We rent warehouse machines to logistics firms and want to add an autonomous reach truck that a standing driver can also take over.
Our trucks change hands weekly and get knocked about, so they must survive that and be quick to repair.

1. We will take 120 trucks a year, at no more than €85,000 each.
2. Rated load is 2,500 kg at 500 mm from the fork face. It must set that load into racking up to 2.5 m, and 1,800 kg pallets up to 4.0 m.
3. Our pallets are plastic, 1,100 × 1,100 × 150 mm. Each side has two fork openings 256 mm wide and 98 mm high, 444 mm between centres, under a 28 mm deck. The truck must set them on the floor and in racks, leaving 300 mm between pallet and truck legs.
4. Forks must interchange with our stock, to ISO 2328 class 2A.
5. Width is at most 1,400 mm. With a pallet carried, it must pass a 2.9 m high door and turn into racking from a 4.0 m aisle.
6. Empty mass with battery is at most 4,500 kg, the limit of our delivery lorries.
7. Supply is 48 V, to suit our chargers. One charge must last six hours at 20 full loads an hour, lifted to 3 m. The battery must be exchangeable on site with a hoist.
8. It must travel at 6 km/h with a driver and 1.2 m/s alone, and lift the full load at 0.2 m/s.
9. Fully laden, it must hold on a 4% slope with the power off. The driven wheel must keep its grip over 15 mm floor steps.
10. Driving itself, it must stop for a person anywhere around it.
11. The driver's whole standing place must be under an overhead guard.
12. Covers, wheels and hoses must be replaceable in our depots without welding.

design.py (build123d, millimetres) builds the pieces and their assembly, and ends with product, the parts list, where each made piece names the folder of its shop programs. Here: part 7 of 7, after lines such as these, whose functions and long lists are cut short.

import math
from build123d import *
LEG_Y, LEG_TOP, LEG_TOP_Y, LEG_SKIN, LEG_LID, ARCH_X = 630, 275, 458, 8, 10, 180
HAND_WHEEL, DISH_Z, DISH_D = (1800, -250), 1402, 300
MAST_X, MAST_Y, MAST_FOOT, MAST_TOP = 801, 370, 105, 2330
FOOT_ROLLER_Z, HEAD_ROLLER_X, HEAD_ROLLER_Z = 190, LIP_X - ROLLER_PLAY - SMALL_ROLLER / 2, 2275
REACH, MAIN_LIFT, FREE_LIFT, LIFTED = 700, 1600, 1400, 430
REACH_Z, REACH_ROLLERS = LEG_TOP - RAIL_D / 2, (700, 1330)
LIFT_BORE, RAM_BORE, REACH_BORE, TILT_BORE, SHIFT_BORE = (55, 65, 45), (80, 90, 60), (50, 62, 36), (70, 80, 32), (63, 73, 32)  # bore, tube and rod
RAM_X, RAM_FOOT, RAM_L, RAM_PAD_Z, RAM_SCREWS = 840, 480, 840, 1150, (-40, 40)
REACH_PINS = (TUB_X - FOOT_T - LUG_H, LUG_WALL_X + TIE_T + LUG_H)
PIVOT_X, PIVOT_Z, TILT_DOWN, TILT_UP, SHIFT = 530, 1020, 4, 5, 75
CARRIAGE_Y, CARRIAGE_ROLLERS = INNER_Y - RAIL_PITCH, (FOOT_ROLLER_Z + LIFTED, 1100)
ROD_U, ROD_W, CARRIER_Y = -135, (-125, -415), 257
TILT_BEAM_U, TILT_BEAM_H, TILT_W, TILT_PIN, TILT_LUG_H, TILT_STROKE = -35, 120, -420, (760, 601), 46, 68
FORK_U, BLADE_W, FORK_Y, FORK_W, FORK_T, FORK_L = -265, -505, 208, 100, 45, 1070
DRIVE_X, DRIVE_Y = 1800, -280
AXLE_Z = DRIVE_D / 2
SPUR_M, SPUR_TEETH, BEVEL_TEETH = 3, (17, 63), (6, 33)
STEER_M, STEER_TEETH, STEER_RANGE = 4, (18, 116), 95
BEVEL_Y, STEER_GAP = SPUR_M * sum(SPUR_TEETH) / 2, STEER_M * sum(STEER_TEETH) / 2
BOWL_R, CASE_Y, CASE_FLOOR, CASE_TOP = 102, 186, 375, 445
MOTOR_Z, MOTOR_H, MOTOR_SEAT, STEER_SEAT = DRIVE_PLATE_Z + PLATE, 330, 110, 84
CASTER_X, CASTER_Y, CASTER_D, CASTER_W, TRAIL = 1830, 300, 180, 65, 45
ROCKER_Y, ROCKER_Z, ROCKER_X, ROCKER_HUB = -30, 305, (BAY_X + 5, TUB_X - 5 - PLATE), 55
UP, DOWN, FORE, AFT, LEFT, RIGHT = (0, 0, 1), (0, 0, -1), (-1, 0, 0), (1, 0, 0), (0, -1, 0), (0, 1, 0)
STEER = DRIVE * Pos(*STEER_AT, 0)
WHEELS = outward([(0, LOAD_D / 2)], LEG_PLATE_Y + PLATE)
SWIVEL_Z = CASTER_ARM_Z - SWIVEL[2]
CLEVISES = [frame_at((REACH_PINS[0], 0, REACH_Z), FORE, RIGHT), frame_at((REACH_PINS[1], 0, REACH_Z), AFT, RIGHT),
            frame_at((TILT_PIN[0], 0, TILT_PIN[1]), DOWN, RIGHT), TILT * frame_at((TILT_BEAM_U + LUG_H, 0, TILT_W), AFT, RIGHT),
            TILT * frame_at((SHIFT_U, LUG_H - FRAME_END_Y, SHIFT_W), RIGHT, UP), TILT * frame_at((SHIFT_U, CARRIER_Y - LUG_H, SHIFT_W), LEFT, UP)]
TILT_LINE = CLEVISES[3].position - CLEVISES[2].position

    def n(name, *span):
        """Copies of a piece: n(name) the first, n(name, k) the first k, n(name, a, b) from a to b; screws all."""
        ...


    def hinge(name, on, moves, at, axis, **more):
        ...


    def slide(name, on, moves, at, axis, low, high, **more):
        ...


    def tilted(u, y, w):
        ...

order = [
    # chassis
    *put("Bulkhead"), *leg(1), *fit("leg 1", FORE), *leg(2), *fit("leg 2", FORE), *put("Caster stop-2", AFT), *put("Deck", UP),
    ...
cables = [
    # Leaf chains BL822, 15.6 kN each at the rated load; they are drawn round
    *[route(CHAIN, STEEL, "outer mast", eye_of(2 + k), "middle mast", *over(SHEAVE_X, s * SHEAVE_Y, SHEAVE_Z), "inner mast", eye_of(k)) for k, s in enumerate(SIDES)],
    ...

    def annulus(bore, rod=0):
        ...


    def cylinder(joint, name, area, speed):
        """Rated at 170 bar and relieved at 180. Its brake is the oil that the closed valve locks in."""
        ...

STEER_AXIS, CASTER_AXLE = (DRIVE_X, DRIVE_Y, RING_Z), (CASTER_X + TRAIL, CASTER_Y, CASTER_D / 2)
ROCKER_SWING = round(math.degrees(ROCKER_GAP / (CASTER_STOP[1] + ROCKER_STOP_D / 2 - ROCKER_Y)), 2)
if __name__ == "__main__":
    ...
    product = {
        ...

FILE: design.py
        "joints": [
            # The caster arm and the drive unit are one rocker, so the drive wheel keeps 57% of the rear load, through 20 of floor step or tyre wear either way
            hinge("caster arm", "frame", "rocker", (DRIVE_X, ROCKER_Y, ROCKER_Z), AFT, range=[-ROCKER_SWING, ROCKER_SWING]),
            hinge("steer", "rocker", "drive head", STEER_AXIS, UP, range=[-STEER_RANGE, STEER_RANGE]),
            hinge("traction", "drive head", "drive wheel", (DRIVE_X, DRIVE_Y, AXLE_Z), RIGHT),
            hinge("bevel shaft", "drive head", "bevel shaft", (DRIVE_X, DRIVE_Y + BEVEL_Y, CASE_FLOOR), UP),
            hinge("traction rotor", "drive head", "traction rotor", STEER_AXIS, UP),
            hinge("steering pinion", "rocker", "steering pinion", (STEER * Pos(0, 0, MOTOR_Z)).position, UP),
            *[hinge(f"{hand} wheel", "frame", f"{hand} wheel", (w * Pos(0, 0, 60)).position, RIGHT) for hand, w in zip(("left", "right"), WHEELS)],
            hinge("caster swivel", "rocker", "caster fork", (CASTER_X, CASTER_Y, SWIVEL_Z), UP),
            *[hinge(f"{hand} caster wheel", "caster fork", f"{hand} caster wheel", CASTER_AXLE, RIGHT) for hand in ("left", "right")],
            hinge("hand wheel", "frame", "hand wheel", (*HAND_WHEEL, DISH_Z), UP, holds_by=["Wheel sensor-1", "Hand wheel-1"]),
            slide("reach", "frame", "outer mast", (REACH_PINS[1], 0, REACH_Z), FORE, 0, REACH),
            slide("main lift", "outer mast", "middle mast", (MAST_X, 0, HEAD_ROLLER_Z), UP, 0, MAIN_LIFT),
            slide("inner stage", "middle mast", "inner mast", (MAST_X, 0, HEAD_ROLLER_Z), UP, 0, MAIN_LIFT),
            slide("free lift", "inner mast", "ram", (RAM_X, 0, RAM_FOOT + RAM_L), UP, -LIFTED / 2, (FREE_LIFT - LIFTED) / 2, after={"reach": REACH, "tilt": TILT_DOWN + TILT_UP}),
            slide("carriage", "inner mast", "carriage", (MAST_X, 0, CARRIAGE_ROLLERS[1]), UP, -LIFTED, FREE_LIFT - LIFTED),
            hinge("tilt", "carriage", "tilt frame", (PIVOT_X, 0, PIVOT_Z), RIGHT, range=[0, TILT_DOWN + TILT_UP]),
            hinge("tilt barrel", "carriage", "tilt barrel", CLEVISES[2].position, RIGHT, range=[-3, 3]),
            slide("tilt rod", "tilt barrel", "tilt rod", CLEVISES[2].position, TILT_LINE.normalized(), -1, TILT_STROKE - 1),
            slide("side shift", "tilt frame", "forks", tilted(ROD_U, 0, ROD_W[0]), RIGHT, -SHIFT, SHIFT),
        ],
        "loops": [{"between": ["tilt rod", "tilt frame"], "at": list(CLEVISES[3].position), "axis": list(RIGHT)}],
        "couples": [
            {"follows": "bevel shaft", "drive": "traction", "ratio": BEVEL_TEETH[1] / BEVEL_TEETH[0], "between": ["Bevel pinion-1", "Crown wheel-1"], "unit": True},
            {"follows": "traction rotor", "drive": "bevel shaft", "ratio": -SPUR_TEETH[1] / SPUR_TEETH[0], "between": ["Motor pinion-1", "Spur wheel-1"]},
            {"follows": "steering pinion", "drive": "steer", "ratio": -STEER_TEETH[1] / STEER_TEETH[0], "between": ["Steering pinion-1", "Steering gear-1"]},
            {"follows": "inner stage", "drive": "main lift", "ratio": 1, "cable": True},
            {"follows": "carriage", "drive": "free lift", "ratio": 2, "cable": True},
        ],
        "stops": [{"joint": "reach", "at": REACH, "between": ["Roller-1", "Reach stop-1"]},
                  {"joint": "caster arm", "at": ROCKER_SWING, "between": ["Caster arm-1", "Caster stop-1"]}, {"joint": "caster arm", "at": -ROCKER_SWING, "between": ["Drive plate-1", "Caster stop-2"]}],
        # Traction: 26 and 60 Nm through 20.4:1 at 94%. Steering: 70 Nm through 6.44:1 at 95%. The pump gives 35 l/min.
        # The rated load takes 115 bar at the ram and 140 at the lift cylinders, so the ram goes first; tilting takes 130 and shifting 85.
        "drives": [
            {"joint": "traction", "by": ["Traction stator-1", "Traction rotor-1"], "rated": 500, "peak": 1150, "speed": 650, "brake": True, "with": "steer"},
            {"joint": "steer", "by": ["Steering motor-1", "Steering shaft-1"], "rated": 400, "peak": 700, "speed": 55},
            cylinder("reach", "Reach", annulus(*REACH_BORE[::2]), 100),
            cylinder("main lift", "Lift", 2 * annulus(LIFT_BORE[0]), 120),
            cylinder("free lift", "Ram", annulus(RAM_BORE[0]), 115),
            cylinder("tilt", "Tilt", annulus(TILT_BORE[0]) * (PIVOT_Z - TILT_PIN[1]) / 1000, 3),
            cylinder("side shift", "Shift", annulus(*SHIFT_BORE[::2]), 50),
        ],
        # Against tipping, the safety controller weighs the load and lets it reach out with 2500 kg at 500 up to 3 m, 2300 at 4 m and 2200 at the top; with 200 less
        # on the pallet, whose centre is at 610. The truck then stands on a slope of 5% with its mast bent. One figure is stated
        "tools": [{"on": "Fork-1", "at": tilted(FORK_U - 500, 0, BLADE_W), "payload_kg": 2500}],
        "carries": [{"on": n("Fork", 2), "newtons": 24525}],
        "rolls": {"along": list(FORE), "driven_by": "traction",
                  "wheels": [["traction", "Drive tyre-1"], ["left wheel", "Load tyre-1"], ["right wheel", "Load tyre-2"], ["left caster wheel", "Caster wheel-1"], ["right caster wheel", "Caster wheel-2"]]},
        "cables": cables,
        "order": order,
        "show": [
            {"move": {"tilt": 6, "free lift": 100, "steer": 60}, "seconds": 0.7},
            {"move": {"steer": 0}, "seconds": 0.4},
            {"move": {"traction": -200}, "seconds": 0.7},
            {"move": {"free lift": (FREE_LIFT - LIFTED) / 2}, "seconds": 0.7},
            {"move": {"main lift": 900}, "seconds": 0.9},
            {"move": {"reach": REACH, "side shift": 60, "tilt": TILT_DOWN}, "seconds": 0.9},
            {"move": {"reach": 0, "side shift": 0}, "seconds": 0.7},
            {"move": {"main lift": 0, "traction": 0}, "seconds": 0.8},
            {"move": {"free lift": 0, "tilt": 0}, "seconds": 0.6},
        ],
        "spec": {"grams": 3200000, "volts": 48, "watts": 17600, "size": [None, 2 * LEG_Y, None]},
    }
